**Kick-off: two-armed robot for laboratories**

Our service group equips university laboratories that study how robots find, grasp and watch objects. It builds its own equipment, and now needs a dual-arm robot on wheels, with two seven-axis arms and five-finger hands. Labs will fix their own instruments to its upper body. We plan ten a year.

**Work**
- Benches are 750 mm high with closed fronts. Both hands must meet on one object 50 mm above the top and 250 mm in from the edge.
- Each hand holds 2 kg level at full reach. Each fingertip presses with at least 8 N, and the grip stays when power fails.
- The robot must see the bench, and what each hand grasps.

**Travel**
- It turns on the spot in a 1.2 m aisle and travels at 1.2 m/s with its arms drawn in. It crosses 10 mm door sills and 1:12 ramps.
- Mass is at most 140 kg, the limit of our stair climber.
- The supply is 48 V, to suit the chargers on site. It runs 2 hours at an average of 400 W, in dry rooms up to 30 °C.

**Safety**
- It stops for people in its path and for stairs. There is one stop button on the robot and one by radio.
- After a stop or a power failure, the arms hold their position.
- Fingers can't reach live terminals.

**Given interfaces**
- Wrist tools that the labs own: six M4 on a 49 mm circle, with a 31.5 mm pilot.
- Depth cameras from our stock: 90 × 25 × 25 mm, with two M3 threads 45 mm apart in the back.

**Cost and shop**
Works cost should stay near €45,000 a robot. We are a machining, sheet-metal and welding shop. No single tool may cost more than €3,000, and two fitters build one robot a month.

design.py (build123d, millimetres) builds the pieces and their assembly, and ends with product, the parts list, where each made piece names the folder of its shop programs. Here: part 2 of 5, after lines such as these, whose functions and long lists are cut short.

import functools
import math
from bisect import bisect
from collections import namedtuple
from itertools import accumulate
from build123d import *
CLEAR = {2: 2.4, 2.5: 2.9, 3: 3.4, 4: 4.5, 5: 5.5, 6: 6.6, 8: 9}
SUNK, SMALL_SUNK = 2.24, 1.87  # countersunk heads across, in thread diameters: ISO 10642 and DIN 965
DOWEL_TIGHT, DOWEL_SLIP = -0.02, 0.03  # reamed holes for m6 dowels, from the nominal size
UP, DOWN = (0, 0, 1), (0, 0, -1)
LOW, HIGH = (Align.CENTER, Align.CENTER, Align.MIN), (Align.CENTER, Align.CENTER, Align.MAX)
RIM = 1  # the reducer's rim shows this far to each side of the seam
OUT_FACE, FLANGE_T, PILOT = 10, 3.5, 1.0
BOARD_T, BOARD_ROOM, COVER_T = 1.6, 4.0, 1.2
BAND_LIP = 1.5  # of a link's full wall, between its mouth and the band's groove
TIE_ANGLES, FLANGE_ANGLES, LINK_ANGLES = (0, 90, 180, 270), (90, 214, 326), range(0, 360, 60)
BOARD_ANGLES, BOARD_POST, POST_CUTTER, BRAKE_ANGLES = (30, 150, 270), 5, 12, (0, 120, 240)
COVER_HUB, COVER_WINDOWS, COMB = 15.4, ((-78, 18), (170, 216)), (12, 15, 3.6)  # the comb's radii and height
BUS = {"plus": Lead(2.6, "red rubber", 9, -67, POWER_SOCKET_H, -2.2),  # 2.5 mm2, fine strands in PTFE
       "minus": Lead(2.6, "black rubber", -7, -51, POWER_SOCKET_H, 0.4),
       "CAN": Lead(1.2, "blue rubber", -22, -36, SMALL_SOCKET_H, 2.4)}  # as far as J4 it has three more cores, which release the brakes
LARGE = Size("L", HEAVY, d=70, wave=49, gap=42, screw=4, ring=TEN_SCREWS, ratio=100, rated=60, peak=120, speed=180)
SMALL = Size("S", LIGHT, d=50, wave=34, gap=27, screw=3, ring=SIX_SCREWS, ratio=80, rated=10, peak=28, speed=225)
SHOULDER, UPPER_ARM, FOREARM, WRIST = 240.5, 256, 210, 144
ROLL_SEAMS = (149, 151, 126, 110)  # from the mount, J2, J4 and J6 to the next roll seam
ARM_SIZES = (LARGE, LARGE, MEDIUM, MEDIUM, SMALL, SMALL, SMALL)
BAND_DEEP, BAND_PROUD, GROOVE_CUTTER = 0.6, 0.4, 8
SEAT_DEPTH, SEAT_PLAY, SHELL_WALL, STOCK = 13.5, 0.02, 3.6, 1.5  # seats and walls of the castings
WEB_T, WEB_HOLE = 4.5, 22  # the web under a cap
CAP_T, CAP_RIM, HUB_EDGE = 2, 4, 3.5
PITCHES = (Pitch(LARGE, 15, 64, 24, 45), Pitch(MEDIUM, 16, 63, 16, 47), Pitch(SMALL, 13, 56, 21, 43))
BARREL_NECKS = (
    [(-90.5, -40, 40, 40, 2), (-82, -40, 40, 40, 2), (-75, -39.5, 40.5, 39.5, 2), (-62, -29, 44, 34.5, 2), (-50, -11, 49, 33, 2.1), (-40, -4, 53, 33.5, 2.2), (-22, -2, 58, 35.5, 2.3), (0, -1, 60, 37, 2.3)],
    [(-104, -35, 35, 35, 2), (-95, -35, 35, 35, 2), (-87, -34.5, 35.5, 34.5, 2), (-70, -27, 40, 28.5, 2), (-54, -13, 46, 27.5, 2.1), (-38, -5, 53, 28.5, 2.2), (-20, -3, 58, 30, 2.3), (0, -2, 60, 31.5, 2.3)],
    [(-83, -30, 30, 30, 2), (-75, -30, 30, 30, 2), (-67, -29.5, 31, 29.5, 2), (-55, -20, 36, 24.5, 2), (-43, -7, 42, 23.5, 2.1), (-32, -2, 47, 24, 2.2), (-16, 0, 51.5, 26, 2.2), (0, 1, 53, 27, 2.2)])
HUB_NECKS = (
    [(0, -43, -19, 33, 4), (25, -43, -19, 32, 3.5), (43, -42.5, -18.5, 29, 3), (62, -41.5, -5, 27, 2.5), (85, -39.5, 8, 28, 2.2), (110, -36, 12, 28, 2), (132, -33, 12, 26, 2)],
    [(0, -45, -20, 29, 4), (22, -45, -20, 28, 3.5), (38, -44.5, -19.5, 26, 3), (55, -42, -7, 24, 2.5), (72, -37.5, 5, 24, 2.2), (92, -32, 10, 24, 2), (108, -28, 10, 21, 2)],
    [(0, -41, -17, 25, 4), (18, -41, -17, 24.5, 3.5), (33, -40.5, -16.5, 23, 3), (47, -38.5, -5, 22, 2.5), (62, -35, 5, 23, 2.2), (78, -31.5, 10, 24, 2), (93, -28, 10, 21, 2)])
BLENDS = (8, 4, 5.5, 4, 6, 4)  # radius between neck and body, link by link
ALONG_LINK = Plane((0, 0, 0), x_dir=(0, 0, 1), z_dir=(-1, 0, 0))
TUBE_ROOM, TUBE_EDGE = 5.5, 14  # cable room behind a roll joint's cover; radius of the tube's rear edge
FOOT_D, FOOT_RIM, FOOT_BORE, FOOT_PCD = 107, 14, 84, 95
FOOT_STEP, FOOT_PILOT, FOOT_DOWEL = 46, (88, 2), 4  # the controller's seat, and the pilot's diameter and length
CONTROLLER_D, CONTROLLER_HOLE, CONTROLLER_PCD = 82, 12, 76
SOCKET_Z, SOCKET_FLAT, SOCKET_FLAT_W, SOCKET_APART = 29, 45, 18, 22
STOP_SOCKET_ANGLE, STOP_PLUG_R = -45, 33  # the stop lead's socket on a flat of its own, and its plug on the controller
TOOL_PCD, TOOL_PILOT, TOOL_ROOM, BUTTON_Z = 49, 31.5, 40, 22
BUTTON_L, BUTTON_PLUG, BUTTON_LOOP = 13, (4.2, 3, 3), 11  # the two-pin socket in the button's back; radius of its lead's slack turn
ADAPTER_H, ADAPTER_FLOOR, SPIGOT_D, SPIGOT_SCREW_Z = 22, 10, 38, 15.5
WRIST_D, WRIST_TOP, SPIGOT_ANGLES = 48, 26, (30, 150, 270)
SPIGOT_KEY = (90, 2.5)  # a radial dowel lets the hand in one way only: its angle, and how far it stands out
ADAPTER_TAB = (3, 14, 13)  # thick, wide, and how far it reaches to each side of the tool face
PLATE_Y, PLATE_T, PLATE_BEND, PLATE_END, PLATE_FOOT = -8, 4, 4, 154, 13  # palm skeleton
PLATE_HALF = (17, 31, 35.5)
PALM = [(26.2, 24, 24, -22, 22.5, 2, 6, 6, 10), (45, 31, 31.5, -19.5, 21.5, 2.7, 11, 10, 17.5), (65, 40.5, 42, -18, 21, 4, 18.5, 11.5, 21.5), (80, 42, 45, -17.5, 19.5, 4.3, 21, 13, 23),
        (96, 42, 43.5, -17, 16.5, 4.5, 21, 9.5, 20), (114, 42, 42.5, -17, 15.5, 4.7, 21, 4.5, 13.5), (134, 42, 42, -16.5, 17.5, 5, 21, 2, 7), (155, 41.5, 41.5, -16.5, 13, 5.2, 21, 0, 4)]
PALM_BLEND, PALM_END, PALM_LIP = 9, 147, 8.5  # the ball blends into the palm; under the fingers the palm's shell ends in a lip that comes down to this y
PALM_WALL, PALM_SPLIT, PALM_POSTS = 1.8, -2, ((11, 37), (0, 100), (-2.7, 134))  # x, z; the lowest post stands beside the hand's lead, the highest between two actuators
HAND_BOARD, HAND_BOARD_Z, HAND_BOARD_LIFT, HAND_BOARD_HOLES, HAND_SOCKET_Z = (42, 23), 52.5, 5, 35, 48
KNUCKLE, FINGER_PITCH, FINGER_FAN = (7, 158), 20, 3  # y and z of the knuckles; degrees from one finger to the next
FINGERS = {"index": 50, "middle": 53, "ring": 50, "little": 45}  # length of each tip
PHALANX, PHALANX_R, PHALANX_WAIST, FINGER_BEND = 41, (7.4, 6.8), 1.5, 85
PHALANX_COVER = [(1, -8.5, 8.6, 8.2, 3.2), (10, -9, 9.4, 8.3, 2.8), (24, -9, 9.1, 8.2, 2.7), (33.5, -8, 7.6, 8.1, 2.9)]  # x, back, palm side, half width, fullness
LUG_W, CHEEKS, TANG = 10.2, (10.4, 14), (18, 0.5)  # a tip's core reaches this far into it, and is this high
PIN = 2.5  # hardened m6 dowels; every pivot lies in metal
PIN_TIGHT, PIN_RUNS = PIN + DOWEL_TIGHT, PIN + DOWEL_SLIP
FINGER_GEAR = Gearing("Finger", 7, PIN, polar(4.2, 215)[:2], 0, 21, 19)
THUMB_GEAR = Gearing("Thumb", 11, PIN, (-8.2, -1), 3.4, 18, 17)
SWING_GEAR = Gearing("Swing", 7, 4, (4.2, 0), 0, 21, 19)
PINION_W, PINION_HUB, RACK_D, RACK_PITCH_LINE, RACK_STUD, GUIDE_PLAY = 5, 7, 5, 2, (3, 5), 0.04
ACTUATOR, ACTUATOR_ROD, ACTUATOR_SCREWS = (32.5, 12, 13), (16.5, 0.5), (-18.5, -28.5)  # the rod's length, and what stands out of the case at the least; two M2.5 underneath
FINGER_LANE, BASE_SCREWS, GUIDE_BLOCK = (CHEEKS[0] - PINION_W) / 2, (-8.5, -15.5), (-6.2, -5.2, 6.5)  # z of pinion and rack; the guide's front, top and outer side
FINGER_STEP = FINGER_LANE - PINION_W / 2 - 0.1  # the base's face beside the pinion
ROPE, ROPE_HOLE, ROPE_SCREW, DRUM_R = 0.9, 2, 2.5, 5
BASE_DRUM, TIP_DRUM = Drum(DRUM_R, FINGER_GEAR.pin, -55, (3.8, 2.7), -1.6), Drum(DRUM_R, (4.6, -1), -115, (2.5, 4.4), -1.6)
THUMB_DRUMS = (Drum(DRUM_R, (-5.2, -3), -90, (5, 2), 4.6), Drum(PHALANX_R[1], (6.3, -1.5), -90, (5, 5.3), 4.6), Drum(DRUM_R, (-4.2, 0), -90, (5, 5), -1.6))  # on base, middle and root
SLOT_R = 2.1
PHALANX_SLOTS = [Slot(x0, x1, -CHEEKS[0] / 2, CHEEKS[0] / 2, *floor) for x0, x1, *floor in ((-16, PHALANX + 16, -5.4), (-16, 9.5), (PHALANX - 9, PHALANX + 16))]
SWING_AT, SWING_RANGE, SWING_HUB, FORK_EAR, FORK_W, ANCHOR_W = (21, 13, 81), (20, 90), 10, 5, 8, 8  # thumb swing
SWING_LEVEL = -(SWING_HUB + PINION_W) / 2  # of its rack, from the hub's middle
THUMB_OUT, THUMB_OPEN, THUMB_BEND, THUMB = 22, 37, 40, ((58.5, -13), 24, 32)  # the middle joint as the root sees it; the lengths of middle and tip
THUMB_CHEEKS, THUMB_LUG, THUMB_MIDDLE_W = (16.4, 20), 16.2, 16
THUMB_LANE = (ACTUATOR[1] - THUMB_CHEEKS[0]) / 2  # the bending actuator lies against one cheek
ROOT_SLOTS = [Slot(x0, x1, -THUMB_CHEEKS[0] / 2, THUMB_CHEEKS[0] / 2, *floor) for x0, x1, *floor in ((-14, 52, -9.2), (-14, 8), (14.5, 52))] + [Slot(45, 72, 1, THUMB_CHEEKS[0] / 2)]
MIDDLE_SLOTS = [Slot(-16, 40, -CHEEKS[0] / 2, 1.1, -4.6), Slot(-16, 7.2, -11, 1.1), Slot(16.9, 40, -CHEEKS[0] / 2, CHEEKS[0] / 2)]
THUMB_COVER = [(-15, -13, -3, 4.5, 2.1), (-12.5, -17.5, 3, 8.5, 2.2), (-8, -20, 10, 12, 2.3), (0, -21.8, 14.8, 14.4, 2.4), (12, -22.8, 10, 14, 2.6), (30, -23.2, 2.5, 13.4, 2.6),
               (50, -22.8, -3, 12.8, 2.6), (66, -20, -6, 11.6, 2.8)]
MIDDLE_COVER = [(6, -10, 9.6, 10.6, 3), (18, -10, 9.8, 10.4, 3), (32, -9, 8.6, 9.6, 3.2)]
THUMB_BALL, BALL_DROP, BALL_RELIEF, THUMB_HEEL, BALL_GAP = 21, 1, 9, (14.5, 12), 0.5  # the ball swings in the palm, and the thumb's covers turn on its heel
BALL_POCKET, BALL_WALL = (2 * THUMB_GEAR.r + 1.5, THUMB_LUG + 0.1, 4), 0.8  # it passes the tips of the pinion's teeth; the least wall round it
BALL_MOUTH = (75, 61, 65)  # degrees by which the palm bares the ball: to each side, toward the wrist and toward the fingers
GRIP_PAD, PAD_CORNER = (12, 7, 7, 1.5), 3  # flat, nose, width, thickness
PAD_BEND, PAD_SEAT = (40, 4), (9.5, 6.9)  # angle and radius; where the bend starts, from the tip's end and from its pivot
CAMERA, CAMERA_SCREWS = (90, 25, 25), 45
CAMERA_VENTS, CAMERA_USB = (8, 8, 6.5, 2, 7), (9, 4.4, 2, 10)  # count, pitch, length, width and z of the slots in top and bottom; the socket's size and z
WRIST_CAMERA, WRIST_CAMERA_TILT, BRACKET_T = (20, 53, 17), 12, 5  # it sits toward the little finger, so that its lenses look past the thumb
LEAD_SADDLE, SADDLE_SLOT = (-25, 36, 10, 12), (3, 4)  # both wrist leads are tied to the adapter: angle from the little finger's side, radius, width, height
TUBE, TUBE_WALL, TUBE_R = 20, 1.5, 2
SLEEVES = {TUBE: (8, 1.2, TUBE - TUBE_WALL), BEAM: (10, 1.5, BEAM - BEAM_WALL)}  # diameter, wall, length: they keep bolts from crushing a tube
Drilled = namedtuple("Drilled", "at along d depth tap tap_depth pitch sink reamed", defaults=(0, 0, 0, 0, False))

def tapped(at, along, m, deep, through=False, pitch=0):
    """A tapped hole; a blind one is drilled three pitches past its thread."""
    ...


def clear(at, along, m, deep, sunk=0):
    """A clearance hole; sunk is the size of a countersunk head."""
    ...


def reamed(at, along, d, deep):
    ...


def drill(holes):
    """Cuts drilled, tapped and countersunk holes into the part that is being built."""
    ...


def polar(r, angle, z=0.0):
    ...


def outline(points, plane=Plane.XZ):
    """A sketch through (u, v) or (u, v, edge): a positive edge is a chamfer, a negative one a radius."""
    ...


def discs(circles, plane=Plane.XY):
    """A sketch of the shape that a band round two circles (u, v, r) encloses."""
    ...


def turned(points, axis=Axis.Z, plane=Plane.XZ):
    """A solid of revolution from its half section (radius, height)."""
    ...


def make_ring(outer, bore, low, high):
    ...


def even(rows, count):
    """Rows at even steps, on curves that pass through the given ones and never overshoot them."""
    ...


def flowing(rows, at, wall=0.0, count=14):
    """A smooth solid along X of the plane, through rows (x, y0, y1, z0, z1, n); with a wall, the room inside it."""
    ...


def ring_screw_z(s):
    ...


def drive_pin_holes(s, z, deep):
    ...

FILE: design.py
def make_board_cover(s):
    face, mouth, (inner, outer, high), outlets = s.board - BOARD_T, s.core.bore / 2 + 2, COMB, [lead.outlet for lead in BUS.values()]
    with BuildPart() as cover:
        revolve(outline([(mouth, s.cover, -0.8), (s.core.board / 2 - 1, s.cover), (s.core.board / 2 - 1, s.cover + COVER_T), (mouth, s.cover + COVER_T)]), Axis.Z)
        for start, end in COVER_WINDOWS:  # for the plugs
            window = [(COVER_HUB, s.cover), (s.d, s.cover), (s.d, face), (COVER_HUB, face)]
            revolve(outline(window, Plane.XZ.rotated((0, 0, start))), Axis.Z, end - start, mode=Mode.SUBTRACT)
        comb = [(inner, s.cover), (inner, s.cover - high, -0.8), (outer, s.cover - high, -0.8), (outer, s.cover)]
        revolve(outline(comb, Plane.XZ.rotated((0, 0, min(outlets) - 12))), Axis.Z, max(outlets) - min(outlets) + 24)
        for lead in BUS.values():  # each lead snaps into the comb, which keeps the joint's twist off its plug
            with BuildSketch(Plane.YZ.rotated((0, 0, lead.outlet))):
                with Locations((0, s.level)):
                    Circle(lead.d / 2)
                    Rectangle(0.8 * lead.d, high, align=(Align.CENTER, Align.MAX))
            extrude(amount=outer + 1, mode=Mode.SUBTRACT)
        with Locations(*[polar(s.seat_r, a, s.cover) for a in BOARD_ANGLES]):
            Cylinder(BOARD_POST / 2, face - s.cover, align=LOW)
            Cylinder(CLEAR[2] / 2, face - s.cover, align=LOW, mode=Mode.SUBTRACT)
    return cover.part


# ---------------------------------------------------------------- Arm
def pitch_seat(p):
    """Where a pitch module lies in its links: output toward -y, the gap in its screw ring toward the neck."""
    return Plane((0, -p.seam, 0), x_dir=DOWN, z_dir=(0, -1, 0))


def moved(holes, plane):
    return [h._replace(at=tuple(plane.from_local_coords(h.at)), along=tuple(plane.from_local_coords(h.along) - plane.origin)) for h in holes]


def band_holes(s, side, plane=Plane.XY):
    """The countersunk holes under a band."""
    under = s.shell - BAND_DEEP
    return moved([clear(polar(under, a, side * ring_screw_z(s)), polar(-1, a), s.screw, under - s.d / 2 + 0.5, sunk=SMALL_SUNK) for a in s.ring], plane)


def band_groove(s, side, reach=GROOVE_CUTTER):
    """The groove that a band lies in, and so far out from its floor."""
    floor = s.shell - BAND_DEEP
    return make_ring(2 * (floor + reach), 2 * floor, side * (RIM + BAND_LIP), side * (RIM + BAND_LIP + s.band))


def seat_cuts(s, side, deep=SEAT_DEPTH, band=True):
    """What is machined from a link's mouth: the bore with its lead-in, and the band's groove."""
    bore, mouth = s.d / 2 + SEAT_PLAY / 2, side * RIM
    cuts = [turned([(0, 0), (bore + 0.4, 0), (bore + 0.4, mouth), (bore, mouth + side * 0.4), (bore, mouth + side * deep), (0, mouth + side * deep)])]
    return cuts + [band_groove(s, side)] * band


def neck(rows, wall=0.0):
    return flowing([(z, y0, y1, -half, half, n) for z, y0, y1, half, n in rows], ALONG_LINK, wall, count=24)


def blended(shape, r):
    """Rounds the creases where a lofted neck runs into a turned body."""
    lofted = {e for f in shape.faces() if f.geom_type == GeomType.BSPLINE for e in f.edges()}
    round_ = {e for f in shape.faces() if f.geom_type != GeomType.BSPLINE for e in f.edges()}
    creases = [e for e in shape.edges() if e in lofted and e in round_ and e.bounding_box().size.Z > 0.01]
    return shape.solid().fillet(r, creases)


def roll_seat(z):
    """Where a roll module lies in its links: output toward +z, the drive board's inlet toward -y."""
    return Plane((0, 0, z), x_dir=(0, -1, 0), z_dir=UP)


def barrel_seats(k):
    """The roll seat and the pitch seat of link 1, 3 or 5."""
    return roll_seat(BARREL_NECKS[k][0][0] - RIM), pitch_seat(PITCHES[k])


@functools.cache
def barrel_link_bodies(k):
    """Outside and cored room of link 1, 3 or 5: a neck that flows from the roll seam into the pitch joint's barrel."""
    p, rows = PITCHES[k], BARREL_NECKS[k]
    s, (roll, pitch), top = p.size, barrel_seats(k), -p.seam - p.dome
    barrel = pitch * turned([(0, -RIM), (s.shell, -RIM), (s.shell, top, -p.edge), (0, top)])
    inside = pitch * turned([(0, -RIM - SEAT_DEPTH + 2), (s.shell - SHELL_WALL, -RIM - SEAT_DEPTH + 2, 1.5),
                             (s.shell - SHELL_WALL, top + SHELL_WALL, SHELL_WALL - p.edge), (0, top + SHELL_WALL)])
    reach, deep = s.shell - BAND_DEEP + GROOVE_CUTTER + SHELL_WALL, -RIM - BAND_LIP - s.band - SHELL_WALL
    backing = pitch * turned([(0, 10), (reach, 10), (reach, deep, -SHELL_WALL), (0, deep)])  # the wall behind the band's groove
    passage = split(neck(rows, SHELL_WALL), roll.offset(RIM + SEAT_DEPTH - 2)) - backing
    return blended(barrel + neck(rows), BLENDS[2 * k]), inside + passage


def barrel_link_holes(k):
    s, (roll, pitch) = PITCHES[k].size, barrel_seats(k)
    return band_holes(s, 1, roll) + band_holes(s, -1, pitch)


def make_barrel_link(k):
    s, (roll, pitch), (outside, room) = PITCHES[k].size, barrel_seats(k), barrel_link_bodies(k)
    cuts = [roll * c for c in seat_cuts(s, 1, SEAT_DEPTH + 2.5)] + [pitch * c for c in seat_cuts(s, -1)]
    with BuildPart() as link:
        add(outside)
        add(room, mode=Mode.SUBTRACT)
        add(cuts, mode=Mode.SUBTRACT)
        drill(barrel_link_holes(k))
    return link.part


def hub_seats(k):
    """The pitch seat and the roll seat of link 2, 4 or 6."""
    return pitch_seat(PITCHES[k]), roll_seat(ROLL_SEAMS[k + 1])


@functools.cache
def hub_link_bodies(k):
    """Outside and cored room of link 2, 4 or 6: a capped hub, a flat neck, and the tube that holds the next roll joint."""
    p, s, (pitch, roll) = PITCHES[k], ARM_SIZES[2 * k + 2], hub_seats(k)
    r, cap, web = p.size.shell, p.cap - p.seam, OUT_FACE + FLANGE_T + WEB_T
    hub = pitch * turned([(0, RIM), (r, RIM), (r, cap, -HUB_EDGE), (0, cap)])
    cavity = pitch * turned([(0, web + STOCK), (r - CAP_RIM - 2.5, web + STOCK, -2), (r - CAP_RIM - 2.5, cap - 4), (0, cap - 4)])
    socket = pitch * turned([(0, 0), (r + 1, 0), (r + 1, web + STOCK + 0.5), (0, web + STOCK + 0.5)])
    rear, waist = s.cover - TUBE_ROOM, s.core.board / 2 + 1
    tube = roll * turned([(0, -RIM), (s.shell, -RIM), (s.shell, s.plate - 4, -40), (waist + SHELL_WALL, rear - SHELL_WALL, -TUBE_EDGE), (0, rear - SHELL_WALL)])
    inside = roll * turned([(0, -RIM - SEAT_DEPTH + 2), (s.shell - SHELL_WALL, -RIM - SEAT_DEPTH + 2, 1.5), (s.shell - SHELL_WALL, s.plate - 4, -36),
                            (waist, rear, SHELL_WALL - TUBE_EDGE), (0, rear)])
    return blended(hub + neck(HUB_NECKS[k]) + tube, BLENDS[2 * k + 1]), cavity + (neck(HUB_NECKS[k], SHELL_WALL) - socket) + inside


def hub_screw_holes(k):
    s = PITCHES[k].size
    return moved([clear(polar(s.bolt_r, a, OUT_FACE + FLANGE_T + WEB_T), DOWN, 2.5, WEB_T) for a in LINK_ANGLES], hub_seats(k)[0])


def hub_relief_holes(k):
    """Room for the heads of the output flange's own screws."""
    s = PITCHES[k].size
    return moved([Drilled(polar(s.bolt_r, a, OUT_FACE + FLANGE_T + WEB_T), DOWN, 5, WEB_T) for a in FLANGE_ANGLES], hub_seats(k)[0])


def cap_holes(k):
    return moved([tapped(polar(WEB_HOLE / 2 + 4.5, a, OUT_FACE + FLANGE_T + WEB_T), DOWN, 2.5, WEB_T, through=True) for a in (90, 270)], hub_seats(k)[0])


def hub_link_holes(k):
    pins = moved(drive_pin_holes(PITCHES[k].size, OUT_FACE + FLANGE_T + WEB_T, WEB_T), hub_seats(k)[0])
    return hub_screw_holes(k) + hub_relief_holes(k) + pins + cap_holes(k) + band_holes(ARM_SIZES[2 * k + 2], -1, hub_seats(k)[1])


def make_hub_link(k):
    p, (pitch, roll), (outside, room) = PITCHES[k], hub_seats(k), hub_link_bodies(k)
    s, cap, web = p.size, p.cap - p.seam, OUT_FACE + FLANGE_T + WEB_T
    cavity, recess = s.d / 2 - 0.2, s.shell - CAP_RIM
    inside = turned([(0, 0), (WEB_HOLE / 2, 0), (WEB_HOLE / 2, web), (cavity, web), (cavity, cap - CAP_T), (recess, cap - CAP_T), (recess, cap + 1), (0, cap + 1)])
    cuts = [pitch * c for c in (*seat_cuts(s, 1, OUT_FACE + FLANGE_T - RIM, band=False), inside)] + [roll * c for c in seat_cuts(ARM_SIZES[2 * k + 2], -1)]
    with BuildPart() as link:
        add(outside)
        add(room, mode=Mode.SUBTRACT)
        for cut in cuts:
            add(cut, mode=Mode.SUBTRACT)
        drill(hub_link_holes(k))
    return link.part


def make_joint_cap(k):
    p, web = PITCHES[k], OUT_FACE + FLANGE_T + WEB_T
    r, top = p.size.shell - CAP_RIM - 0.2, p.cap - p.seam
    with BuildPart() as cap:
        revolve(outline([(0, top - CAP_T), (r, top - CAP_T), (r, top + 0.6, -1.2), (0, top + 0.6)]), Axis.Z)
        with Locations(*[polar(WEB_HOLE / 2 + 4.5, a, web) for a in (90, 270)]):
            Cylinder(4, top - web - 1, align=LOW)
            Cylinder(CLEAR[2.5] / 2, 5, align=LOW, mode=Mode.SUBTRACT)
            with Locations((0, 0, 4)):
                Cylinder(2.5, top, align=LOW, mode=Mode.SUBTRACT)
    return cap.part


def make_band(s):
    inner, outer = s.shell - BAND_DEEP, s.shell + BAND_PROUD
    return turned([(inner, 0), (outer, 0), (outer, s.band), (inner, s.band)])


def foot_screw_holes():
    return [tapped(polar(FOOT_PCD / 2, a), UP, 5, 9) for a in range(30, 360, 60)]


def controller_holes():
    return [tapped(polar(CONTROLLER_PCD / 2, a, FOOT_STEP), UP, 2.5, 7.5) for a in (60, 180, 300)]


def socket_holes():
    return [tapped((SOCKET_FLAT, side * SOCKET_APART / 2, SOCKET_Z), (-1, 0, 0), 12, 8, through=True, pitch=1) for side in (1, -1)]


def stop_socket_hole():
    return tapped(polar(SOCKET_FLAT, STOP_SOCKET_ANGLE, SOCKET_Z), polar(-1, STOP_SOCKET_ANGLE), 8, 5, through=True, pitch=0.75)


def foot_holes():
    dowel = reamed(polar(FOOT_PCD / 2, 180), UP, FOOT_DOWEL + DOWEL_TIGHT, 7)
    return foot_screw_holes() + [dowel, stop_socket_hole()] + controller_holes() + socket_holes() + band_holes(LARGE, -1, roll_seat(ROLL_SEAMS[0]))


def turned_foot():
    top, bore, (pilot, pilot_l) = ROLL_SEAMS[0] - RIM, LARGE.d / 2 + SEAT_PLAY / 2, FOOT_PILOT
    return turned([(FOOT_BORE / 2, -pilot_l), (pilot / 2 - 0.05, -pilot_l, 0.5), (pilot / 2 - 0.05, 0), (FOOT_D / 2, 0, 0.5), (FOOT_D / 2, FOOT_RIM, -3), (48, FOOT_RIM + 4, -4),
                   (46.5, FOOT_STEP + 2, -60), (40.6, 78, -120), (LARGE.shell, top - BAND_LIP - LARGE.band), (LARGE.shell, top), (bore, top, 0.4), (bore, FOOT_STEP), (FOOT_BORE / 2, FOOT_STEP)])


def make_foot():
    blank, groove = turned_foot(), roll_seat(ROLL_SEAMS[0]) * band_groove(LARGE, -1)
    with BuildPart() as foot:
        add(blank)
        add(groove, mode=Mode.SUBTRACT)
        with Locations(*[Rot(0, 0, a) * Pos(SOCKET_FLAT, 0, SOCKET_Z) for a in (0, STOP_SOCKET_ANGLE)]):
            Box(10, FOOT_D, SOCKET_FLAT_W, align=(Align.MIN, Align.CENTER, Align.CENTER), mode=Mode.SUBTRACT)
        drill(foot_holes())
    return foot.part


def make_controller_board():
    with BuildPart() as board:
        with BuildSketch():
            Circle(CONTROLLER_D / 2)
            Circle(CONTROLLER_HOLE / 2, mode=Mode.SUBTRACT)
            with Locations(*[(h.at[0], -h.at[1]) for h in controller_holes()]):
                Circle(1.35, mode=Mode.SUBTRACT)
        extrude(amount=BOARD_T)
    return board.part


def make_socket(d, inside):
    """A screw-in circular socket with its plug: the thread goes down from the hexagon's face."""
    with BuildPart() as socket:
        with BuildSketch():
            RegularPolygon(d / 2 + 1, 6, major_radius=False)
        extrude(amount=d / 4)
        revolve(outline([(0, -inside), (d / 2, -inside, 0.5), (d / 2, d / 3), (0.6 * d, d / 3), (0.6 * d, 1.2 * d), (0.5 * d, 1.2 * d), (0.5 * d, 2.2 * d), (0.3 * d, 2.8 * d), (0, 2.8 * d)]), Axis.Z)
    return socket.part


def tool_screw_holes():
    return [tapped(polar(TOOL_PCD / 2, a, WRIST - ROLL_SEAMS[3]), DOWN, 4, 8) for a in range(0, 360, 60)]


def button_holes():
    return [tapped((0, SMALL.shell, BUTTON_Z), (0, -1, 0), 8, SMALL.shell - TOOL_ROOM / 2 + 0.5, through=True, pitch=0.75)]


def tool_flange_holes():
    dowel = reamed(polar(TOOL_PCD / 2, 270, WRIST - ROLL_SEAMS[3]), DOWN, FOOT_DOWEL + DOWEL_SLIP, 7)  # for the dowel in the hand's adapter
    return tool_screw_holes() + [dowel] + button_holes() + band_holes(SMALL, 1, roll_seat(0))


def turned_tool_flange():
    face, r, bore = WRIST - ROLL_SEAMS[3], SMALL.shell, SMALL.d / 2 + SEAT_PLAY / 2
    return turned([(bore, RIM, 0.4), (r, RIM), (r, face, 1.2), (TOOL_PILOT / 2, face, 0.5), (TOOL_PILOT / 2, face - 4), (0, face - 4), (0, face - 6.5),
                   (TOOL_ROOM / 2, face - 6.5), (TOOL_ROOM / 2, RIM + SEAT_DEPTH + 2.5), (bore, RIM + SEAT_DEPTH + 2.5)])


def make_tool_flange():  # six M4 on a 49 circle, and the 31.5 pilot of ISO 9409-1
    blank, groove = turned_tool_flange(), band_groove(SMALL, 1)
    with BuildPart() as flange:
        add(blank)
        add(groove, mode=Mode.SUBTRACT)
        drill(tool_flange_holes())
    return flange.part


def make_teach_button():
    with BuildPart() as button:
        revolve(outline([(0, -BUTTON_L), (4, -BUTTON_L, 0.4), (4, 0), (5, 0), (5, 1.2, 0.5), (3, 1.2), (3, 1.8, 0.3), (0, 1.8)]), Axis.Z)
        with Locations((0, 0, -BUTTON_L)):
            Box(*BUTTON_PLUG, align=LOW, mode=Mode.SUBTRACT)
    return button.part


# ---------------------------------------------------------------- Hand
def pin_holes(d, wide, *centres):
    return [reamed((*p, wide / 2), DOWN, d, wide) for p in centres]


def lobed(points, *circles):
    """A sketch of an outline with round ends (x, y, r), and the cutter's radius where they meet it at an angle."""
    with BuildSketch() as sketch:
        add(outline(points, Plane.XY))
        for x, y, r in circles:
            with Locations((x, y)):
                Circle(r)
            ends = [(v, Vector(v) - Vector(x, y), e % 0) for e in edges().filter_by(GeomType.LINE) for v in e.vertices()]
            if corners := [v for v, out, along in ends if abs(out.length - r) < 1e-4 and abs(out.dot(along)) > 0.1]:
                fillet(corners, SLOT_R)
    return sketch.sketch


def mill_slots(slots):
    for s in slots:
        extrude(outline([(s.x0, s.z0, -SLOT_R), (s.x1, s.z0, -SLOT_R), (s.x1, s.z1, -SLOT_R), (s.x0, s.z1, -SLOT_R)], Plane.XZ.offset(-s.floor)), -40, mode=Mode.SUBTRACT)


def sleek(rows, count=12):
    """The smooth body of a finger's segment, from rows (x, back, palm side, half width, fullness)."""
    return flowing([(x, y0, y1, -w, w, n) for x, y0, y1, w, n in rows], Plane.XY, count=count)


def rack_y(g):
    return -g.r - RACK_PITCH_LINE


def actuator_holes():
    return [tapped((x, -ACTUATOR[1] / 2, 0), (0, 1, 0), 2.5, 5.2)._replace(depth=5.2) for x in ACTUATOR_SCREWS]


def actuator_screw_holes(seat, wall):
    """Countersunk, through the wall that an actuator lies on."""
    return moved([clear((x, -ACTUATOR[1] / 2 - wall, 0), (0, 1, 0), 2.5, wall, sunk=SUNK) for x in ACTUATOR_SCREWS], Plane(seat))


def make_actuator_case():  # its front is x = 0; motor, gears and screw lie inside
    with BuildPart() as case:
        with BuildSketch(Plane.YZ):
            RectangleRounded(*ACTUATOR[1:], 1.5)
        extrude(amount=-ACTUATOR[0])
        drill([Drilled((0, 0, 0), (-1, 0, 0), RACK_D, ACTUATOR_ROD[0] - ACTUATOR_ROD[1]), *actuator_holes()])
    return case.part


def rod_thread():
    return [tapped((0, 0, 0), (-1, 0, 0), RACK_STUD[0], RACK_STUD[1] + 1.5)]

def make_actuator_rod():
    with BuildPart() as rod:
        Cylinder((RACK_D - GUIDE_PLAY) / 2, ACTUATOR_ROD[0], rotation=(0, -90, 0), align=LOW)
        drill(rod_thread())
    return rod.part


def make_rack(g):  # its teeth look along +y, and are drawn as a flat at the pitch line
    (m, stud), r = RACK_STUD, (RACK_D - GUIDE_PLAY) / 2
    with BuildPart() as rack:
        revolve(outline([(-stud, 0), (-stud, m / 2, 0.3), (0, m / 2), (0, r), (g.rack, r, 0.3), (g.rack, 0)], Plane.XY), Axis.X)
        with Locations((stud, RACK_PITCH_LINE - GUIDE_PLAY)):
            Box(g.rack, RACK_D, RACK_D, align=(Align.MIN, Align.MIN, Align.CENTER), mode=Mode.SUBTRACT)
    return rack.part


def make_pinion(g):  # drawn to its pitch circle
    with BuildPart() as pinion:
        Cylinder(g.r, PINION_W)
        if g.hub:
            Cylinder(PINION_HUB / 2, PINION_W / 2 + g.hub, align=HIGH)
        drill(pin_holes(g.bore + DOWEL_SLIP, PINION_W + 2 * g.hub, (0, 0)) + pin_holes(PIN_TIGHT, PINION_W, g.pin))
    return pinion.part


def rope_holes(drum, face, centre=(0, 0)):
    """The rope's way through a drum, on whose floor it lies, and the clamp screw's blind thread, which starts in the face at that z."""
    above, below = (v + ROPE_HOLE / 2 for v in drum.mouths)
    at = Vector(*drum.clamp, drum.z + math.copysign(ROPE_HOLE - ROPE, face) / 2) + Vector(centre)
    along, floor = Vector(polar(1, drum.way)), abs(face - drum.z) + ROPE / 2
    screw = tapped((at.X, at.Y, face), DOWN if face > drum.z else UP, ROPE_SCREW, floor - 0.6)._replace(depth=floor + 0.1)
    return [Drilled(tuple(at - along * above), tuple(along), ROPE_HOLE, above + below), screw]


def finger_base_holes():
    floor, front = PLATE_Y - KNUCKLE[0], GUIDE_BLOCK[0]
    rear = ACTUATOR_ROD[1] - FINGER_GEAR.setback
    guide = reamed((rear, rack_y(FINGER_GEAR), FINGER_LANE), (1, 0, 0), RACK_D, front - rear)
    feet = [tapped((x, floor, -2.2), (0, 1, 0), 2.5, 5) for x in BASE_SCREWS]
    return pin_holes(PIN_RUNS, LUG_W, (0, 0)) + [guide] + rope_holes(BASE_DRUM, -LUG_W / 2) + feet


def finger_base_outline():
    rear, floor = ACTUATOR_ROD[1] - FINGER_GEAR.setback, PLATE_Y - KNUCKLE[0]
    return lobed([(rear, floor), (-4, floor), (-4, -1), (0, -1), (0, TANG[1]), (-9, TANG[1], -3), (rear, GUIDE_BLOCK[1], -1)], (0, 0, DRUM_R))


def make_finger_base():  # the knuckle's lug, whose nose is the fixed drum, and beside it the rack's guide
    front, top, side = GUIDE_BLOCK
    with BuildPart() as base:
        extrude(Pos(0, 0, -LUG_W / 2) * finger_base_outline(), LUG_W / 2 + side)
        extrude(outline([(-25, top), (front, top), (front, -20), (10, -20), (10, 10), (-25, 10)], Plane.XY.offset(FINGER_STEP)), side, mode=Mode.SUBTRACT)
        drill(finger_base_holes())
    return base.part


def phalanx_holes():
    """The key reaches one rope clamp through the far end of the pinion's pin hole, and the other through a hole of its own."""
    key = Drilled((PHALANX + TIP_DRUM.clamp[0], TIP_DRUM.clamp[1], -CHEEKS[1] / 2), UP, ROPE_HOLE, (CHEEKS[1] - CHEEKS[0]) / 2)
    return pin_holes(PIN_TIGHT, CHEEKS[1], (0, 0), FINGER_GEAR.pin, (PHALANX, 0)) + [key]


def phalanx_outline():
    root, end = PHALANX_R
    back = math.degrees(math.asin((root - end) / PHALANX)) - 90
    x, y, _ = polar(end, back)
    return lobed([polar(root, back)[:2], (PHALANX + x, y), (PHALANX, PHALANX_WAIST), (0, PHALANX_WAIST)], (0, 0, root), (PHALANX, 0, end))


def make_phalanx():  # two waisted cheeks, joined across the back
    with BuildPart() as phalanx:
        extrude(phalanx_outline(), CHEEKS[1] / 2, both=True)
        mill_slots(PHALANX_SLOTS)
        drill(phalanx_holes())
    return phalanx.part


def make_phalanx_cover():  # a rounded pad in the cheeks' waist, hollow for pinion and rope
    shape = sleek(PHALANX_COVER, 6)
    with BuildPart() as cover:
        add(shape)
        extrude(outline([(6, -1.5, -1.5), (PHALANX - 8, -1.5, -1.5), (PHALANX - 8, 12), (6, 12)], Plane.XY), 10, both=True, mode=Mode.INTERSECT)
        extrude(phalanx_outline(), CHEEKS[1] / 2 + 0.05, both=True, mode=Mode.SUBTRACT)
        extrude(outline([(0, -5), (PHALANX, -5), (PHALANX, 5), (7, 5), (4, 6.6), (0, 6.6)], Plane.XY), CHEEKS[0] / 2 + 0.1, both=True, mode=Mode.SUBTRACT)
    return cover.part


def tip_core_holes():
    return pin_holes(PIN_RUNS, LUG_W, (0, 0)) + rope_holes(TIP_DRUM, -LUG_W / 2)


def tip_core_outline():
    reach, top = TANG
    return lobed([(0, -DRUM_R), (2, -DRUM_R, -5), (reach, -2.5, -1), (reach, top, -1), (0, top)], (0, 0, DRUM_R))


def make_tip_core():  # the last joint's drum, with a tang that the tip is bonded on
    with BuildPart() as core:
        extrude(tip_core_outline(), LUG_W / 2, both=True)
        drill(tip_core_holes())
    return core.part


def pad_seat(length):
    return Plane((length - PAD_SEAT[0], PAD_SEAT[1], 0), x_dir=(1, 0, 0), z_dir=(0, 1, 0))


def pad_side(thick, longer=0.0):
    """The side of a pad, whose nose wraps the tip: in a pinch, the noses of thumb and index are parallel at 8 apart."""
    (level, nose, *_), (angle, r) = GRIP_PAD, PAD_BEND
    with BuildSketch(Plane.XZ) as side:
        with BuildLine():
            Line((-level - longer, thick / 2), (0, thick / 2))
            bend = JernArc((0, thick / 2), (1, 0), r + thick / 2, -angle)
            PolarLine(bend @ 1, nose + longer, -angle)
        trace(line_width=thick)
    return side.sketch


def pad_recess(length):
    with BuildPart() as recess:
        extrude(pad_side(5, 0.2), GRIP_PAD[2] / 2 + 0.2, both=True)
        extrude(faces().sort_by(Axis.X)[-1], 5)  # it runs out at the tip
    return pad_seat(length) * recess.part


def make_fingertip(length, half=7.2):
    rows = [(7.4, -6.9, 7, half, 2.8), (0.5 * length, -5.6, 7.8, half - 0.2, 2.4), (length - 10, -3.4, 8, half - 0.9, 2.3), (length - 4, -1.6, 7.2, half - 2, 2.1),
            (length - 1, 0.5, 5.4, half / 2 - 0.6, 2), (length, 2, 3.8, 1.1, 2)]
    shape, pocket = sleek(rows, 16) - pad_recess(length), offset(tip_core_outline(), 0.05)
    with BuildPart() as tip:
        add(shape)
        extrude(pocket, LUG_W / 2 + 0.05, both=True, mode=Mode.SUBTRACT)
    return tip.part


def make_thumb_tip():
    return make_fingertip(THUMB[2], THUMB_MIDDLE_W / 2 + 0.8)


def make_grip_pad():
    *_, wide, thick = GRIP_PAD
    with BuildPart() as pad:
        extrude(pad_side(thick), wide / 2, both=True)
        corners = edges().filter_by(lambda e: abs(e.length - thick) < 0.01).group_by(Axis.X)
        fillet(corners[0] + corners[-1], PAD_CORNER)
    return pad.part


def fork_gap():
    """The inner faces of the fork's ears, round the thumb's base and its pinion."""
    return -SWING_HUB / 2 - PINION_W - 0.1, SWING_HUB / 2 + 0.1


def thumb_fork_holes():
    low, high = fork_gap()
    pin = reamed((low - FORK_EAR, SWING_AT[1], 0), (1, 0, 0), SWING_GEAR.bore + DOWEL_TIGHT, high - low + 2 * FORK_EAR)
    return [pin] + [tapped((x, PLATE_Y, 0), (0, 1, 0), 2.5, 6.5) for x in (low - FORK_EAR / 2, high + FORK_EAR / 2)]


def make_thumb_fork():  # x runs along the swing axis
    (low, high), top, floor = fork_gap(), SWING_AT[1] + 4.5, PLATE_Y + 5
    with BuildPart() as fork:
        extrude(outline([(low - FORK_EAR, PLATE_Y), (high + FORK_EAR, PLATE_Y), (high + FORK_EAR, top, 1), (high, top), (high, floor, -SLOT_R), (low, floor, -SLOT_R), (low, top),
                         (low - FORK_EAR, top, 1)], Plane.XY), FORK_W / 2, both=True)
        drill(thumb_fork_holes())
    return fork.part


def anchor_height():
    """From the palm plate up to the swing actuator."""
    return SWING_AT[1] + rack_y(SWING_GEAR) - ACTUATOR[1] / 2 - PLATE_Y


def anchor_holes():
    return [reamed((10, 0, 0), (-1, 0, 0), RACK_D, 10 - ACTUATOR_ROD[1])] + [h._replace(sink=0) for h in actuator_screw_holes(Pos(), anchor_height())]


def make_actuator_anchor():  # the swing actuator's bed, with its rack's guide; a relief lies under the actuator's front edge
    bed, face = -ACTUATOR[1] / 2, ACTUATOR_ROD[1]
    with BuildPart() as anchor:
        extrude(outline([(-ACTUATOR[0], bed - anchor_height()), (10, bed - anchor_height()), (10, 4, -1), (face, 4, -1), (face, bed - 2.3, -SLOT_R), (-5, bed - 2.3, -SLOT_R), (-7, bed),
                         (-ACTUATOR[0], bed)], Plane.XY), ANCHOR_W / 2, both=True)
        drill(anchor_holes())
    return anchor.part


def thumb_base_holes():
    (x, y), up = THUMB_GEAR.pin, (0, 1, 0)
    swing = [reamed((0, -SWING_HUB / 2, 0), up, SWING_GEAR.bore + DOWEL_SLIP, SWING_HUB), reamed((SWING_GEAR.pin[0], -SWING_HUB / 2, 0), up, PIN_TIGHT, SWING_HUB)]
    pins = pin_holes(PIN_RUNS, THUMB_LUG, (THUMB_OUT, 0)) + pin_holes(PIN_TIGHT, THUMB_LUG, (THUMB_OUT + x, y))
    return pins + swing + rope_holes(THUMB_DRUMS[0], THUMB_LUG / 2, (THUMB_OUT, 0))


def thumb_base_outline():
    half = SWING_HUB / 2
    return lobed([(-4.5, -half, 0.5), (THUMB_OUT, -half), (THUMB_OUT, 1.5), (10, 1.5, -3), (7, half, -1), (-4.5, half, 0.5)], (THUMB_OUT, 0, DRUM_R))


def thumb_base_step():
    """Beyond this x, and below this z, the base makes room for the knuckle's pinion."""
    return 9.5, THUMB_LANE + PINION_W / 2


def make_thumb_base():  # y runs along the swing axis
    with BuildPart() as base:
        extrude(thumb_base_outline(), THUMB_LUG / 2, both=True)
        with Locations((thumb_base_step()[0], 0, thumb_base_step()[1])):
            Box(THUMB_OUT, 2 * SWING_HUB, THUMB_LUG, align=(Align.MIN, Align.CENTER, Align.MAX), mode=Mode.SUBTRACT)
        drill(thumb_base_holes())
    return base.part


def thumb_heel(gap=0.0):
    """The round heel about the thumb's knuckle, a little narrower than it is high."""
    r, half = (v + gap for v in THUMB_HEEL)
    return turned([(0, -half), (r, -half, 0.2 - half), (r, half, 0.2 - half), (0, half)])


def make_thumb_ball():  # bonded on the thumb's base; it shuts the palm's mouth as the thumb swings
    heel = Pos(THUMB_OUT, 0) * split(thumb_heel(), Plane.YZ.offset(-0.2), Keep.BOTTOM)
    lean, reach = math.tan(math.radians(SWING_RANGE[0])), THUMB_BALL + 1
    point_, back = (FORK_W / 2 + BALL_GAP) * math.hypot(1, lean), -2.4
    wing = (point_ - back) / lean
    with BuildPart() as ball:
        with Locations((0, -BALL_DROP)):
            Sphere(THUMB_BALL, rotation=(90, 0, 180))
        add(heel)
        with BuildSketch(Plane.YZ):
            RectangleRounded(*BALL_POCKET)
            offset(amount=BALL_WALL)
        extrude(amount=THUMB_OUT - 1)
        extrude(outline([(point_, 0), (back, wing), (back, reach), (-reach, reach), (-reach, -reach), (back, -reach), (back, -wing)]), 2 * reach, both=True, mode=Mode.SUBTRACT)
        Cylinder(BALL_RELIEF, 4 * reach, rotation=(90, 0, 0), mode=Mode.SUBTRACT)
        with BuildSketch(Plane.YZ):  # it goes on over the base and the knuckle's pinion
            RectangleRounded(*BALL_POCKET)
        extrude(amount=2 * THUMB_OUT, mode=Mode.SUBTRACT)
        extrude(Pos(THUMB_OUT, 0) * discs([(0, 0, 6.2), (*polar(20, 63)[:2], 5)]), reach, both=True, mode=Mode.SUBTRACT)  # the root's cheeks swing here
        drill([Drilled(Vector(THUMB_OUT, 0) + THUMB_DRUMS[0].clamp, UP, ROPE_HOLE, reach)])  # the key's way to the base's rope clamp
    return ball.part


def thumb_rack_seat():
    """In the root: x is the way that the bending rack is pushed, and the pinion's axis is the origin."""
    return Pos(0, 0, THUMB_LANE) * Rot(0, 180, 0)


def actuator_seat(g, rack_seat, roll=0):
    return rack_seat * Pos(-g.setback, rack_y(g)) * Rot(roll, 0, 0)


def thumb_actuator_holes():
    return actuator_screw_holes(actuator_seat(THUMB_GEAR, thumb_rack_seat(), -90), (THUMB_CHEEKS[1] - THUMB_CHEEKS[0]) / 2)


def thumb_root_holes():
    start, end = ROOT_SLOTS[1].x1, ROOT_SLOTS[2].x0
    guide = reamed((start, rack_y(THUMB_GEAR), THUMB_LANE), (1, 0, 0), RACK_D, end - start)
    return pin_holes(PIN_TIGHT, THUMB_CHEEKS[1], (0, 0), THUMB[0]) + [guide] + rope_holes(THUMB_DRUMS[2], -THUMB_CHEEKS[1] / 2, THUMB[0]) + thumb_actuator_holes()


def thumb_root_outline():
    x, y = THUMB[0]
    return lobed([(-5, 5.5, -4.2), (-5, -2, -4), (6.5, y - DRUM_R, -5), (x, y - DRUM_R), (x, y + DRUM_R), (46, y + DRUM_R, -20)], (x, y, DRUM_R))


def make_thumb_root():  # two cheeks round the bending actuator, joined by the rack's guide; one ends in the second rope's fixed drum
    with BuildPart() as root:
        extrude(thumb_root_outline(), THUMB_CHEEKS[1] / 2, both=True)
        mill_slots(ROOT_SLOTS)
        drill(thumb_root_holes())
    return root.part


@functools.cache
def thumb_cover_body():
    (x, y), shape, socket, cheeks = THUMB[0], sleek(THUMB_COVER, 16), thumb_heel(BALL_GAP), offset(thumb_root_outline(), 0.05)
    with BuildPart() as cover:
        add(shape)
        extrude(outline([(-17, -17), (-0.6, 4.7), (12, 7), (16, 16), (x - 11, 4), (x - 6, y + 7, -6), (x + 6.3, y + 6.3, -6), (x + 6.3, y - 6.3, -6), (x - 6, y - 7, -6), (x - 11, -30),
                         (-17, -30)], Plane.XY), 20, both=True, mode=Mode.INTERSECT)
        add(socket, mode=Mode.SUBTRACT)
        extrude(cheeks, THUMB_CHEEKS[1] / 2 + 0.05, both=True, mode=Mode.SUBTRACT)
        extrude(outline([(16, y - 6.8), (x - 9, y - 6.8), (x - 9, -30), (70, -30), (70, 4), (x - 9, 4), (x - 9, y + 6.8), (16, y + 6.8)], Plane.XY), THUMB_CHEEKS[0] / 2 + 0.1, both=True,
                mode=Mode.SUBTRACT)  # room for the actuator and the middle segment
        extrude(outline([(-9.7, y - 2.9), (x, y - 2.9), (x, y + 8), (40, y + 9), (10, 4.5), (-9.7, 4.5)], Plane.XY), 5.9, both=True, mode=Mode.SUBTRACT)  # and for rack and rope
    return cover.part


def make_thumb_cover(side):
    shape = thumb_cover_body()
    with BuildPart() as half:
        add(shape)
        split(bisect_by=Plane.XY.offset(side * 0.1), keep=Keep.TOP if side > 0 else Keep.BOTTOM)
    return half.part


def thumb_middle_holes():
    key = Drilled((THUMB[1] + TIP_DRUM.clamp[0], TIP_DRUM.clamp[1], -THUMB_MIDDLE_W / 2), UP, ROPE_HOLE, (THUMB_MIDDLE_W - CHEEKS[0]) / 2)
    pins = pin_holes(PIN_RUNS, THUMB_MIDDLE_W, (0, 0)) + pin_holes(PIN_TIGHT, THUMB_MIDDLE_W, (THUMB[1], 0))
    return pins + [key] + rope_holes(THUMB_DRUMS[1], THUMB_MIDDLE_W / 2)


def thumb_middle_outline():
    reach, r = THUMB[1], PHALANX_R[1]
    return lobed([(0, -r), (reach, -r), (reach, 3), (0, 3)], (0, 0, r), (reach, 0, r))


def make_thumb_middle():  # the first rope's drum, a bridge across the back, and a fork for the tip
    with BuildPart() as middle:
        extrude(thumb_middle_outline(), THUMB_MIDDLE_W / 2, both=True)
        mill_slots(MIDDLE_SLOTS)
        drill(thumb_middle_holes())
    return middle.part


def make_thumb_middle_cover():  # a rounded saddle over the palm side and both cheeks
    shape, cheeks, end = sleek(MIDDLE_COVER, 5), offset(thumb_middle_outline(), 0.05), THUMB[1] + 5.5
    with BuildPart() as cover:
        add(shape)
        extrude(outline([(7.4, -3.5, -1.5), (end, -3.5, -3), (end, 3.5, -3), (end - 8, 3.5, -2), (end - 10.5, 11), (9.5, 11), (7.4, 3)], Plane.XY), 12, both=True, mode=Mode.INTERSECT)
        extrude(cheeks, THUMB_MIDDLE_W / 2 + 0.05, both=True, mode=Mode.SUBTRACT)
        extrude(outline([(0, -5), (end, -5), (end, 6), (0, 6)], Plane.XY), CHEEKS[0] / 2 + 0.1, both=True, mode=Mode.SUBTRACT)
    return cover.part


def finger_place(hand, k):
    """The fingers fan out evenly from the index to the little one."""
    out = hand * (1.5 - k)
    return Pos(out * FINGER_PITCH, *KNUCKLE) * Rot(0, out * FINGER_FAN, 0) * facing((0, 0, 0), (-1, 0, 0), UP)


def fork_place(hand):
    return facing((hand * SWING_AT[0], 0, SWING_AT[2]), (-1, 0, 0), UP)


def swing_rack_seat(hand):
    x, y, z = SWING_AT
    return facing((hand * x, y, z + SWING_LEVEL), (0, 0, hand), (hand, 0, 0))


def skeleton_screws(hand):
    """Where each finger's base and actuator, and then the thumb's fork and swing actuator, are screwed to the palm plate."""
    under = lambda place, holes: [point(place, h.at) for h in holes if h.tap and h.along[1]]
    fingers = [finger_place(hand, k) for k in range(len(FINGERS))]
    spots = [under(place, finger_base_holes()) + under(actuator_seat(FINGER_GEAR, place * Pos(0, 0, FINGER_LANE)), actuator_holes()) for place in fingers]
    spots.append(under(fork_place(hand), thumb_fork_holes()) + under(actuator_seat(SWING_GEAR, swing_rack_seat(hand)), actuator_holes()))
    return [[clear((x, PLATE_Y - PLATE_T, z), (0, 1, 0), 2.5, PLATE_T, sunk=SUNK) for x, _, z in row] for row in spots]


def hand_board_holes():
    return [tapped((x, PLATE_Y, HAND_BOARD_Z), (0, -1, 0), 2, PLATE_T, through=True) for x in (-HAND_BOARD_HOLES / 2, HAND_BOARD_HOLES / 2)]


def wrist_screw_holes():
    return [tapped((x, y, WRIST_TOP), DOWN, 3, 7, through=True) for x in (-6.5, 6.5) for y in (0, 9)]


def palm_plate_holes():
    """The plate has the holes of both hands."""
    back = PLATE_Y - PLATE_T
    carried = {h.at: h for hand in (1, -1) for row in skeleton_screws(hand) for h in row}
    posts = [clear((x, back, z), (0, 1, 0), 2, PLATE_T) for x, z in PALM_POSTS]
    socket = tapped((0, back, HAND_SOCKET_Z), (0, 1, 0), 8, PLATE_T, through=True, pitch=0.75)
    foot = [clear((*h.at[:2], WRIST_TOP), UP, 3, PLATE_T) for h in wrist_screw_holes()]
    return [*carried.values(), *posts, socket, *hand_board_holes(), *foot]


def palm_plate_outline(start):
    """Across and along the flat of the plate."""
    narrow, waist, wide = PLATE_HALF
    half = [(narrow, start), (narrow, 38, -4), (waist, 66, -6), (wide, 104, -20), (wide, PLATE_END, -1)]
    return half + [(-x, *rest) for x, *rest in half[::-1]]


def make_palm_plate():
    back, outer = PLATE_Y - PLATE_T, PLATE_BEND + PLATE_T
    with BuildPart() as plate:
        extrude(outline(palm_plate_outline(WRIST_TOP + outer), Plane.XZ.offset(-PLATE_Y)), PLATE_T)
        extrude(outline([(back, WRIST_TOP, -outer), (PLATE_FOOT, WRIST_TOP), (PLATE_FOOT, WRIST_TOP + PLATE_T), (PLATE_Y, WRIST_TOP + PLATE_T, -PLATE_BEND),
                         (PLATE_Y, WRIST_TOP + outer + 1), (back, WRIST_TOP + outer + 1)], Plane.YZ), PLATE_HALF[0], both=True)
        drill(palm_plate_holes())
    return plate.part


def spigot_holes():
    return [tapped(polar(SPIGOT_D / 2, a, SPIGOT_SCREW_Z), polar(-1, a), 3, 6.5, through=True) for a in SPIGOT_ANGLES]


def spigot_key_hole():
    return reamed(polar(SPIGOT_D / 2, SPIGOT_KEY[0], SPIGOT_SCREW_Z), polar(-1, SPIGOT_KEY[0]), PIN_TIGHT, 6.5)


def wrist_base_holes():
    return spigot_holes() + [spigot_key_hole()] + wrist_screw_holes()


def make_wrist_base():
    r = SPIGOT_D / 2 - 0.1
    with BuildPart() as base:
        revolve(outline([(13, ADAPTER_FLOOR + 0.5), (r, ADAPTER_FLOOR + 0.5, 0.6), (r, ADAPTER_H), (WRIST_D / 2, ADAPTER_H), (WRIST_D / 2, WRIST_TOP, 0.4), (0, WRIST_TOP),
                         (0, WRIST_TOP - 7), (13, WRIST_TOP - 7)]), Axis.Z)
        drill(wrist_base_holes())
    return base.part


def palm_section(z, little, thumb, back, palm, n, ball_x, ball_y, ball_r, wall):
    """The left palm's outline at a height; outside, it swells into the ball of the thumb."""
    middle, ball, fine = Vector((thumb - little) / 2, (back + palm) / 2, z), Vector(ball_x, ball_y, z), []
    for angle in range(-45, 315):
        x, y, _ = polar(1, angle)
        out = middle + Vector(x, y) * (abs(x / ((thumb + little) / 2 - wall)) ** n + abs(y / ((palm - back) / 2 - wall)) ** n) ** (-1 / n) - ball
        swollen = max(out.length, ball_r) + max(PALM_BLEND - abs(out.length - ball_r), 0) ** 2 / (4 * PALM_BLEND)
        fine.append(ball + (out if wall else out.normalized() * swollen))
    return Wire([Edge.make_spline([fine[(start + 9 * k) % 360] for k in range(21)], [(fine[k + 1] - fine[k - 1]) * 4.5 for k in (start, 180 - start)],
                                  parameters=list(range(21)), scale=False) for start in (0, 180)])


@functools.cache
def palm_body(hand, wall=0.0):
    """The outside of the palm or, with a wall, the room in it, which is open at both ends."""
    rows = even(PALM, 20)
    rows[0][0], rows[-1][0] = rows[0][0] - wall / 3, rows[-1][0] + wall / 3
    body = Solid.make_loft([palm_section(*row, wall) for row in rows])
    return body if hand > 0 else body.mirror(Plane.YZ)


def ball_socket(hand):
    """The room in which the thumb's ball swings, open toward the back, and the mouth that bares it."""
    (x, y, z), r, reach = SWING_AT, THUMB_BALL + BALL_GAP, 30
    wide, low, high = (math.tan(math.radians(a)) for a in BALL_MOUTH)
    centre, (u, v, _) = Vector(hand * x, y, z - BALL_DROP), polar(1, sum(SWING_RANGE) / 2)
    with BuildPart() as room:
        with BuildSketch(Plane(centre)):
            with BuildLine():
                arc = CenterArc((0, 0), r, 90, hand * 90)
                Polyline(arc @ 1, (-hand * r, PALM_SPLIT - y), (0, PALM_SPLIT - y), arc @ 0)
            make_face()
        revolve(axis=Axis(centre, (0, 1, 0)))
    with BuildPart() as mouth:
        for out in (2, reach):
            with BuildSketch(Plane(centre, x_dir=UP, z_dir=(hand * u, v, 0)).offset(out)):
                with Locations((out * (high - low) / 2, 0)):
                    Ellipse(out * (high + low) / 2, out * wide)
        loft(ruled=True)
    return room.part, mouth.part


def palm_half(hand, side, start, r):
    """One side's shell, with its posts from that y outward."""
    posts = [(Plane((x, start, z), z_dir=(0, side, 0)) * Cylinder(r, 40, align=LOW)) & palm_body(hand, PALM_WALL / 2) for x, z in PALM_POSTS]
    half = split(palm_body(hand), Plane.ZX.offset(PALM_SPLIT + side * 0.1), Keep.TOP if side > 0 else Keep.BOTTOM)
    return half, posts


def make_palm_shell(hand):
    (half, posts), socket = palm_half(hand, 1, PLATE_Y, 2.7), ball_socket(hand)
    room = palm_body(hand, PALM_WALL) - Pos(0, PALM_LIP, PALM_END - 3) * Box(100, 20, 20, align=(Align.CENTER, Align.MIN, Align.MIN))
    with BuildPart() as shell:
        add(half)
        extrude(outline([(-5, 0), (50, 0), (50, PALM_END - 20), (PALM_LIP + 4, PALM_END, -12), (-5, PALM_END)], Plane.YZ), 60, both=True, mode=Mode.INTERSECT)
        for cut in (room, *socket):
            add(cut, mode=Mode.SUBTRACT)
        add(posts)
        drill([Drilled((x, PLATE_Y, z), (0, 1, 0), 1.7, 8) for x, z in PALM_POSTS])
    return shell.part


def make_back_shell(hand):
    back = PLATE_Y - PLATE_T
    (half, posts), room = palm_half(hand, -1, back, 3.6), palm_body(hand, PALM_WALL)
    with BuildPart() as shell:
        add(half)
        add(room, mode=Mode.SUBTRACT)
        add(posts)
        drill([Drilled((x, back, z), (0, -1, 0), 2.5, 3) for x, z in PALM_POSTS] + [Drilled((x, back - 2, z), (0, -1, 0), 4.6, 15) for x, z in PALM_POSTS]
              + [Drilled((0, back, HAND_SOCKET_Z), (0, -1, 0), 12.5, 15)])
    return shell.part


def make_hand_board():
    with BuildPart() as board:
        with BuildSketch():
            RectangleRounded(*HAND_BOARD, 2)
            with GridLocations(HAND_BOARD_HOLES, 0, 2, 1):
                Circle(1.1, mode=Mode.SUBTRACT)
        extrude(amount=BOARD_T)
    return board.part


def make_tapping_screw():  # ISO 7049, 2.2 x 13
    with BuildPart() as screw:
        revolve(outline([(0, -13), (1.1, -13, 0.3), (1.1, 0), (2.1, 0), (2.1, 1.8, -0.8), (0, 1.8)]), Axis.Z)
        with Locations((0, 0, 1.8)):
            Box(2, 0.5, 1.6, mode=Mode.SUBTRACT)
            Box(0.5, 2, 1.6, mode=Mode.SUBTRACT)
    return screw.part


def camera_holes():
    return [tapped((x, 0, 0), UP, 3, 4)._replace(depth=4) for x in (-CAMERA_SCREWS / 2, CAMERA_SCREWS / 2)]


def make_camera():  # its back lies on z = 0, and it looks along +z
    long, high, deep = CAMERA
    with BuildPart() as camera:
        with BuildSketch():
            RectangleRounded(long, high, 10)
        extrude(amount=deep)
        fillet(edges().group_by(Axis.Z)[0], 2)
        with BuildSketch(Plane.XY.offset(deep)):
            RectangleRounded(long - 3, high - 3, 8.5)
        extrude(amount=-1.5, mode=Mode.SUBTRACT)
        count, pitch, *slot, z = CAMERA_VENTS
        for side in (1, -1):
            with BuildSketch(Plane((0, side * high / 2, z), x_dir=(1, 0, 0), z_dir=(0, side, 0))):
                with GridLocations(pitch, 0, count, 1):
                    SlotOverall(*slot)
            extrude(amount=-1, mode=Mode.SUBTRACT)
        with BuildSketch(Plane((-long / 2, 0, CAMERA_USB[3]), x_dir=UP, z_dir=(1, 0, 0))):
            SlotOverall(*CAMERA_USB[:2])
        extrude(amount=CAMERA_USB[2], mode=Mode.SUBTRACT)
        drill(camera_holes() + [Drilled((0, -high / 2, deep / 2), (0, 1, 0), 6.35, 6)])  # the 1/4-20 tripod socket
    return camera.part


def make_camera_glass():
    long, high, deep = CAMERA
    with BuildPart() as glass:
        with BuildSketch(Plane.XY.offset(deep - 1.5)):
            RectangleRounded(long - 3, high - 3, 8.5)
        extrude(amount=1.5)
        with Locations(*[(x, 0, deep) for x in (-32.5, -17.5, 11.5, 32.5)]):  # colour camera, imager, projector, imager
            Cylinder(4, 0.8, mode=Mode.SUBTRACT)
    return glass.part


def camera_screw_holes():
    return [clear((*h.at[:2], -BRACKET_T), UP, 3, BRACKET_T) for h in camera_holes()]


def camera_plug(body, seat):
    return (body, seat, (CAMERA_USB[2] - CAMERA[0] / 2, 0, CAMERA_USB[3]), (1, 0, 0))


def wrist_bracket_plane():
    return Plane(Pos(0, *WRIST_CAMERA[1:]) * Rot(WRIST_CAMERA_TILT, 0, 0))


def wrist_camera_seat(hand):
    """On both hands the colour lens and the socket lie toward the little finger."""
    return Plane(wrist_bracket_plane().location * Rot(0, 0, 90 - 90 * hand) * Pos(-WRIST_CAMERA[0], 0))


def saddle_place(hand):
    """The middle of the face that the leads are tied to; x looks outward."""
    angle, r, _, high = LEAD_SADDLE
    return Rot(0, 0, 90 + hand * (90 - angle)) * Pos(r, 0, high / 2)


def adapter_holes():
    return [clear(polar(SMALL.shell, a, SPIGOT_SCREW_Z), polar(-1, a), 3, 12, sunk=SUNK) for a in SPIGOT_ANGLES]


def make_wrist_adapter(hand):
    r, seat, (thick, wide, reach), (angle, proud) = SMALL.shell, wrist_camera_seat(hand), ADAPTER_TAB, SPIGOT_KEY
    (_, saddle_r, *saddle), end = LEAD_SADDLE, WRIST_CAMERA[0] + 30
    bracket = [(-14, -29), (20, -36), (end, -8, -6), (end, 11, -5), (-14, 11, -5)]
    with BuildPart() as adapter:
        revolve(outline([(8, -3), (TOOL_PILOT / 2 - 0.1, -3, 0.6), (TOOL_PILOT / 2 - 0.1, 0), (r, 0), (r, ADAPTER_H, 1), (SPIGOT_D / 2, ADAPTER_H, 0.6),
                         (SPIGOT_D / 2, ADAPTER_FLOOR), (8, ADAPTER_FLOOR)]), Axis.Z)
        extrude(outline([(-hand * u, *rest) for u, *rest in bracket], wrist_bracket_plane()), -BRACKET_T)
        fillet(edges().filter_by(GeomType.ELLIPSE).sort_by(Axis.Z)[-1], 3)
        extrude(outline([(1.5 - r, 0), (-r - 0.3, 0), (-r - 0.3, -reach), (-r - thick, -reach, 1), (-r - thick, reach), (1.5 - r, reach + thick + 1.5)]), wide / 2, both=True)
        with Locations(saddle_place(hand)):
            Box(saddle_r - r + 1, *saddle, align=(Align.MAX, Align.CENTER, Align.CENTER))
            with Locations((r - saddle_r + SADDLE_SLOT[0] / 2 + 0.1, 0)):
                Box(SADDLE_SLOT[0], saddle[0], SADDLE_SLOT[1], mode=Mode.SUBTRACT)
        with Locations(Rot(0, 0, angle) * Pos(0, 0, SPIGOT_SCREW_Z - PIN)):  # slot for the hand's dowel
            Box(SPIGOT_D / 2 + proud + 0.5, PIN + 0.4, ADAPTER_H, align=(Align.MIN, Align.CENTER, Align.MIN), mode=Mode.SUBTRACT)
        with Locations(*[(*h.at[:2], ADAPTER_H) for h in tool_screw_holes()]):
            CounterBoreHole(CLEAR[4] / 2, 3.7, ADAPTER_H - 6, ADAPTER_H)
        drill(adapter_holes() + moved(camera_screw_holes(), seat) + [Drilled((0, 0, ADAPTER_FLOOR), DOWN, 16, 14), reamed(polar(TOOL_PCD / 2, 270), UP, FOOT_DOWEL + DOWEL_SLIP, 7)])
    return adapter.part


# ---------------------------------------------------------------- Frame
def make_tube(length, side=TUBE, wall=TUBE_WALL, r=TUBE_R, mitre=0, holes=()):
    """Square tube along x about its middle; mitred ends leave the +y side the longer."""
    lean = math.tan(math.radians(mitre)) * side
    with BuildPart() as tube:
        with BuildSketch(Plane.YZ):
            RectangleRounded(side, side, r)
            RectangleRounded(side - 2 * wall, side - 2 * wall, r - wall, mode=Mode.SUBTRACT)
        extrude(amount=length / 2 + lean, both=True)
        if mitre:
            ends = [(-length / 2 + lean, -side), (length / 2 - lean, -side), (length / 2 + lean, side), (-length / 2 - lean, side)]
            extrude(outline(ends, Plane.XY), side, both=True, mode=Mode.INTERSECT)
        if holes:
            drill(holes)
    return tube.part


def vent(side=TUBE, wall=TUBE_WALL):
    """The hole that lets a closed tube breathe while it is welded."""
    return [Drilled((0, -side / 2, 0), (0, 1, 0), 3, wall + 0.5)]

def across(xs, m, side=TUBE):
    """Bolt holes, drilled after welding: the near wall takes a sleeve."""
    d, _, length = SLEEVES[side]
    return [h for x in xs for h in (clear((x, side / 2, 0), (0, -1, 0), m, side), Drilled((x, side / 2, 0), (0, -1, 0), d + 0.2, side - length + 0.5))]


def make_sleeve(side):
    d, wall, length = SLEEVES[side]
    return make_ring(d, d - 2 * wall, -length, 0)
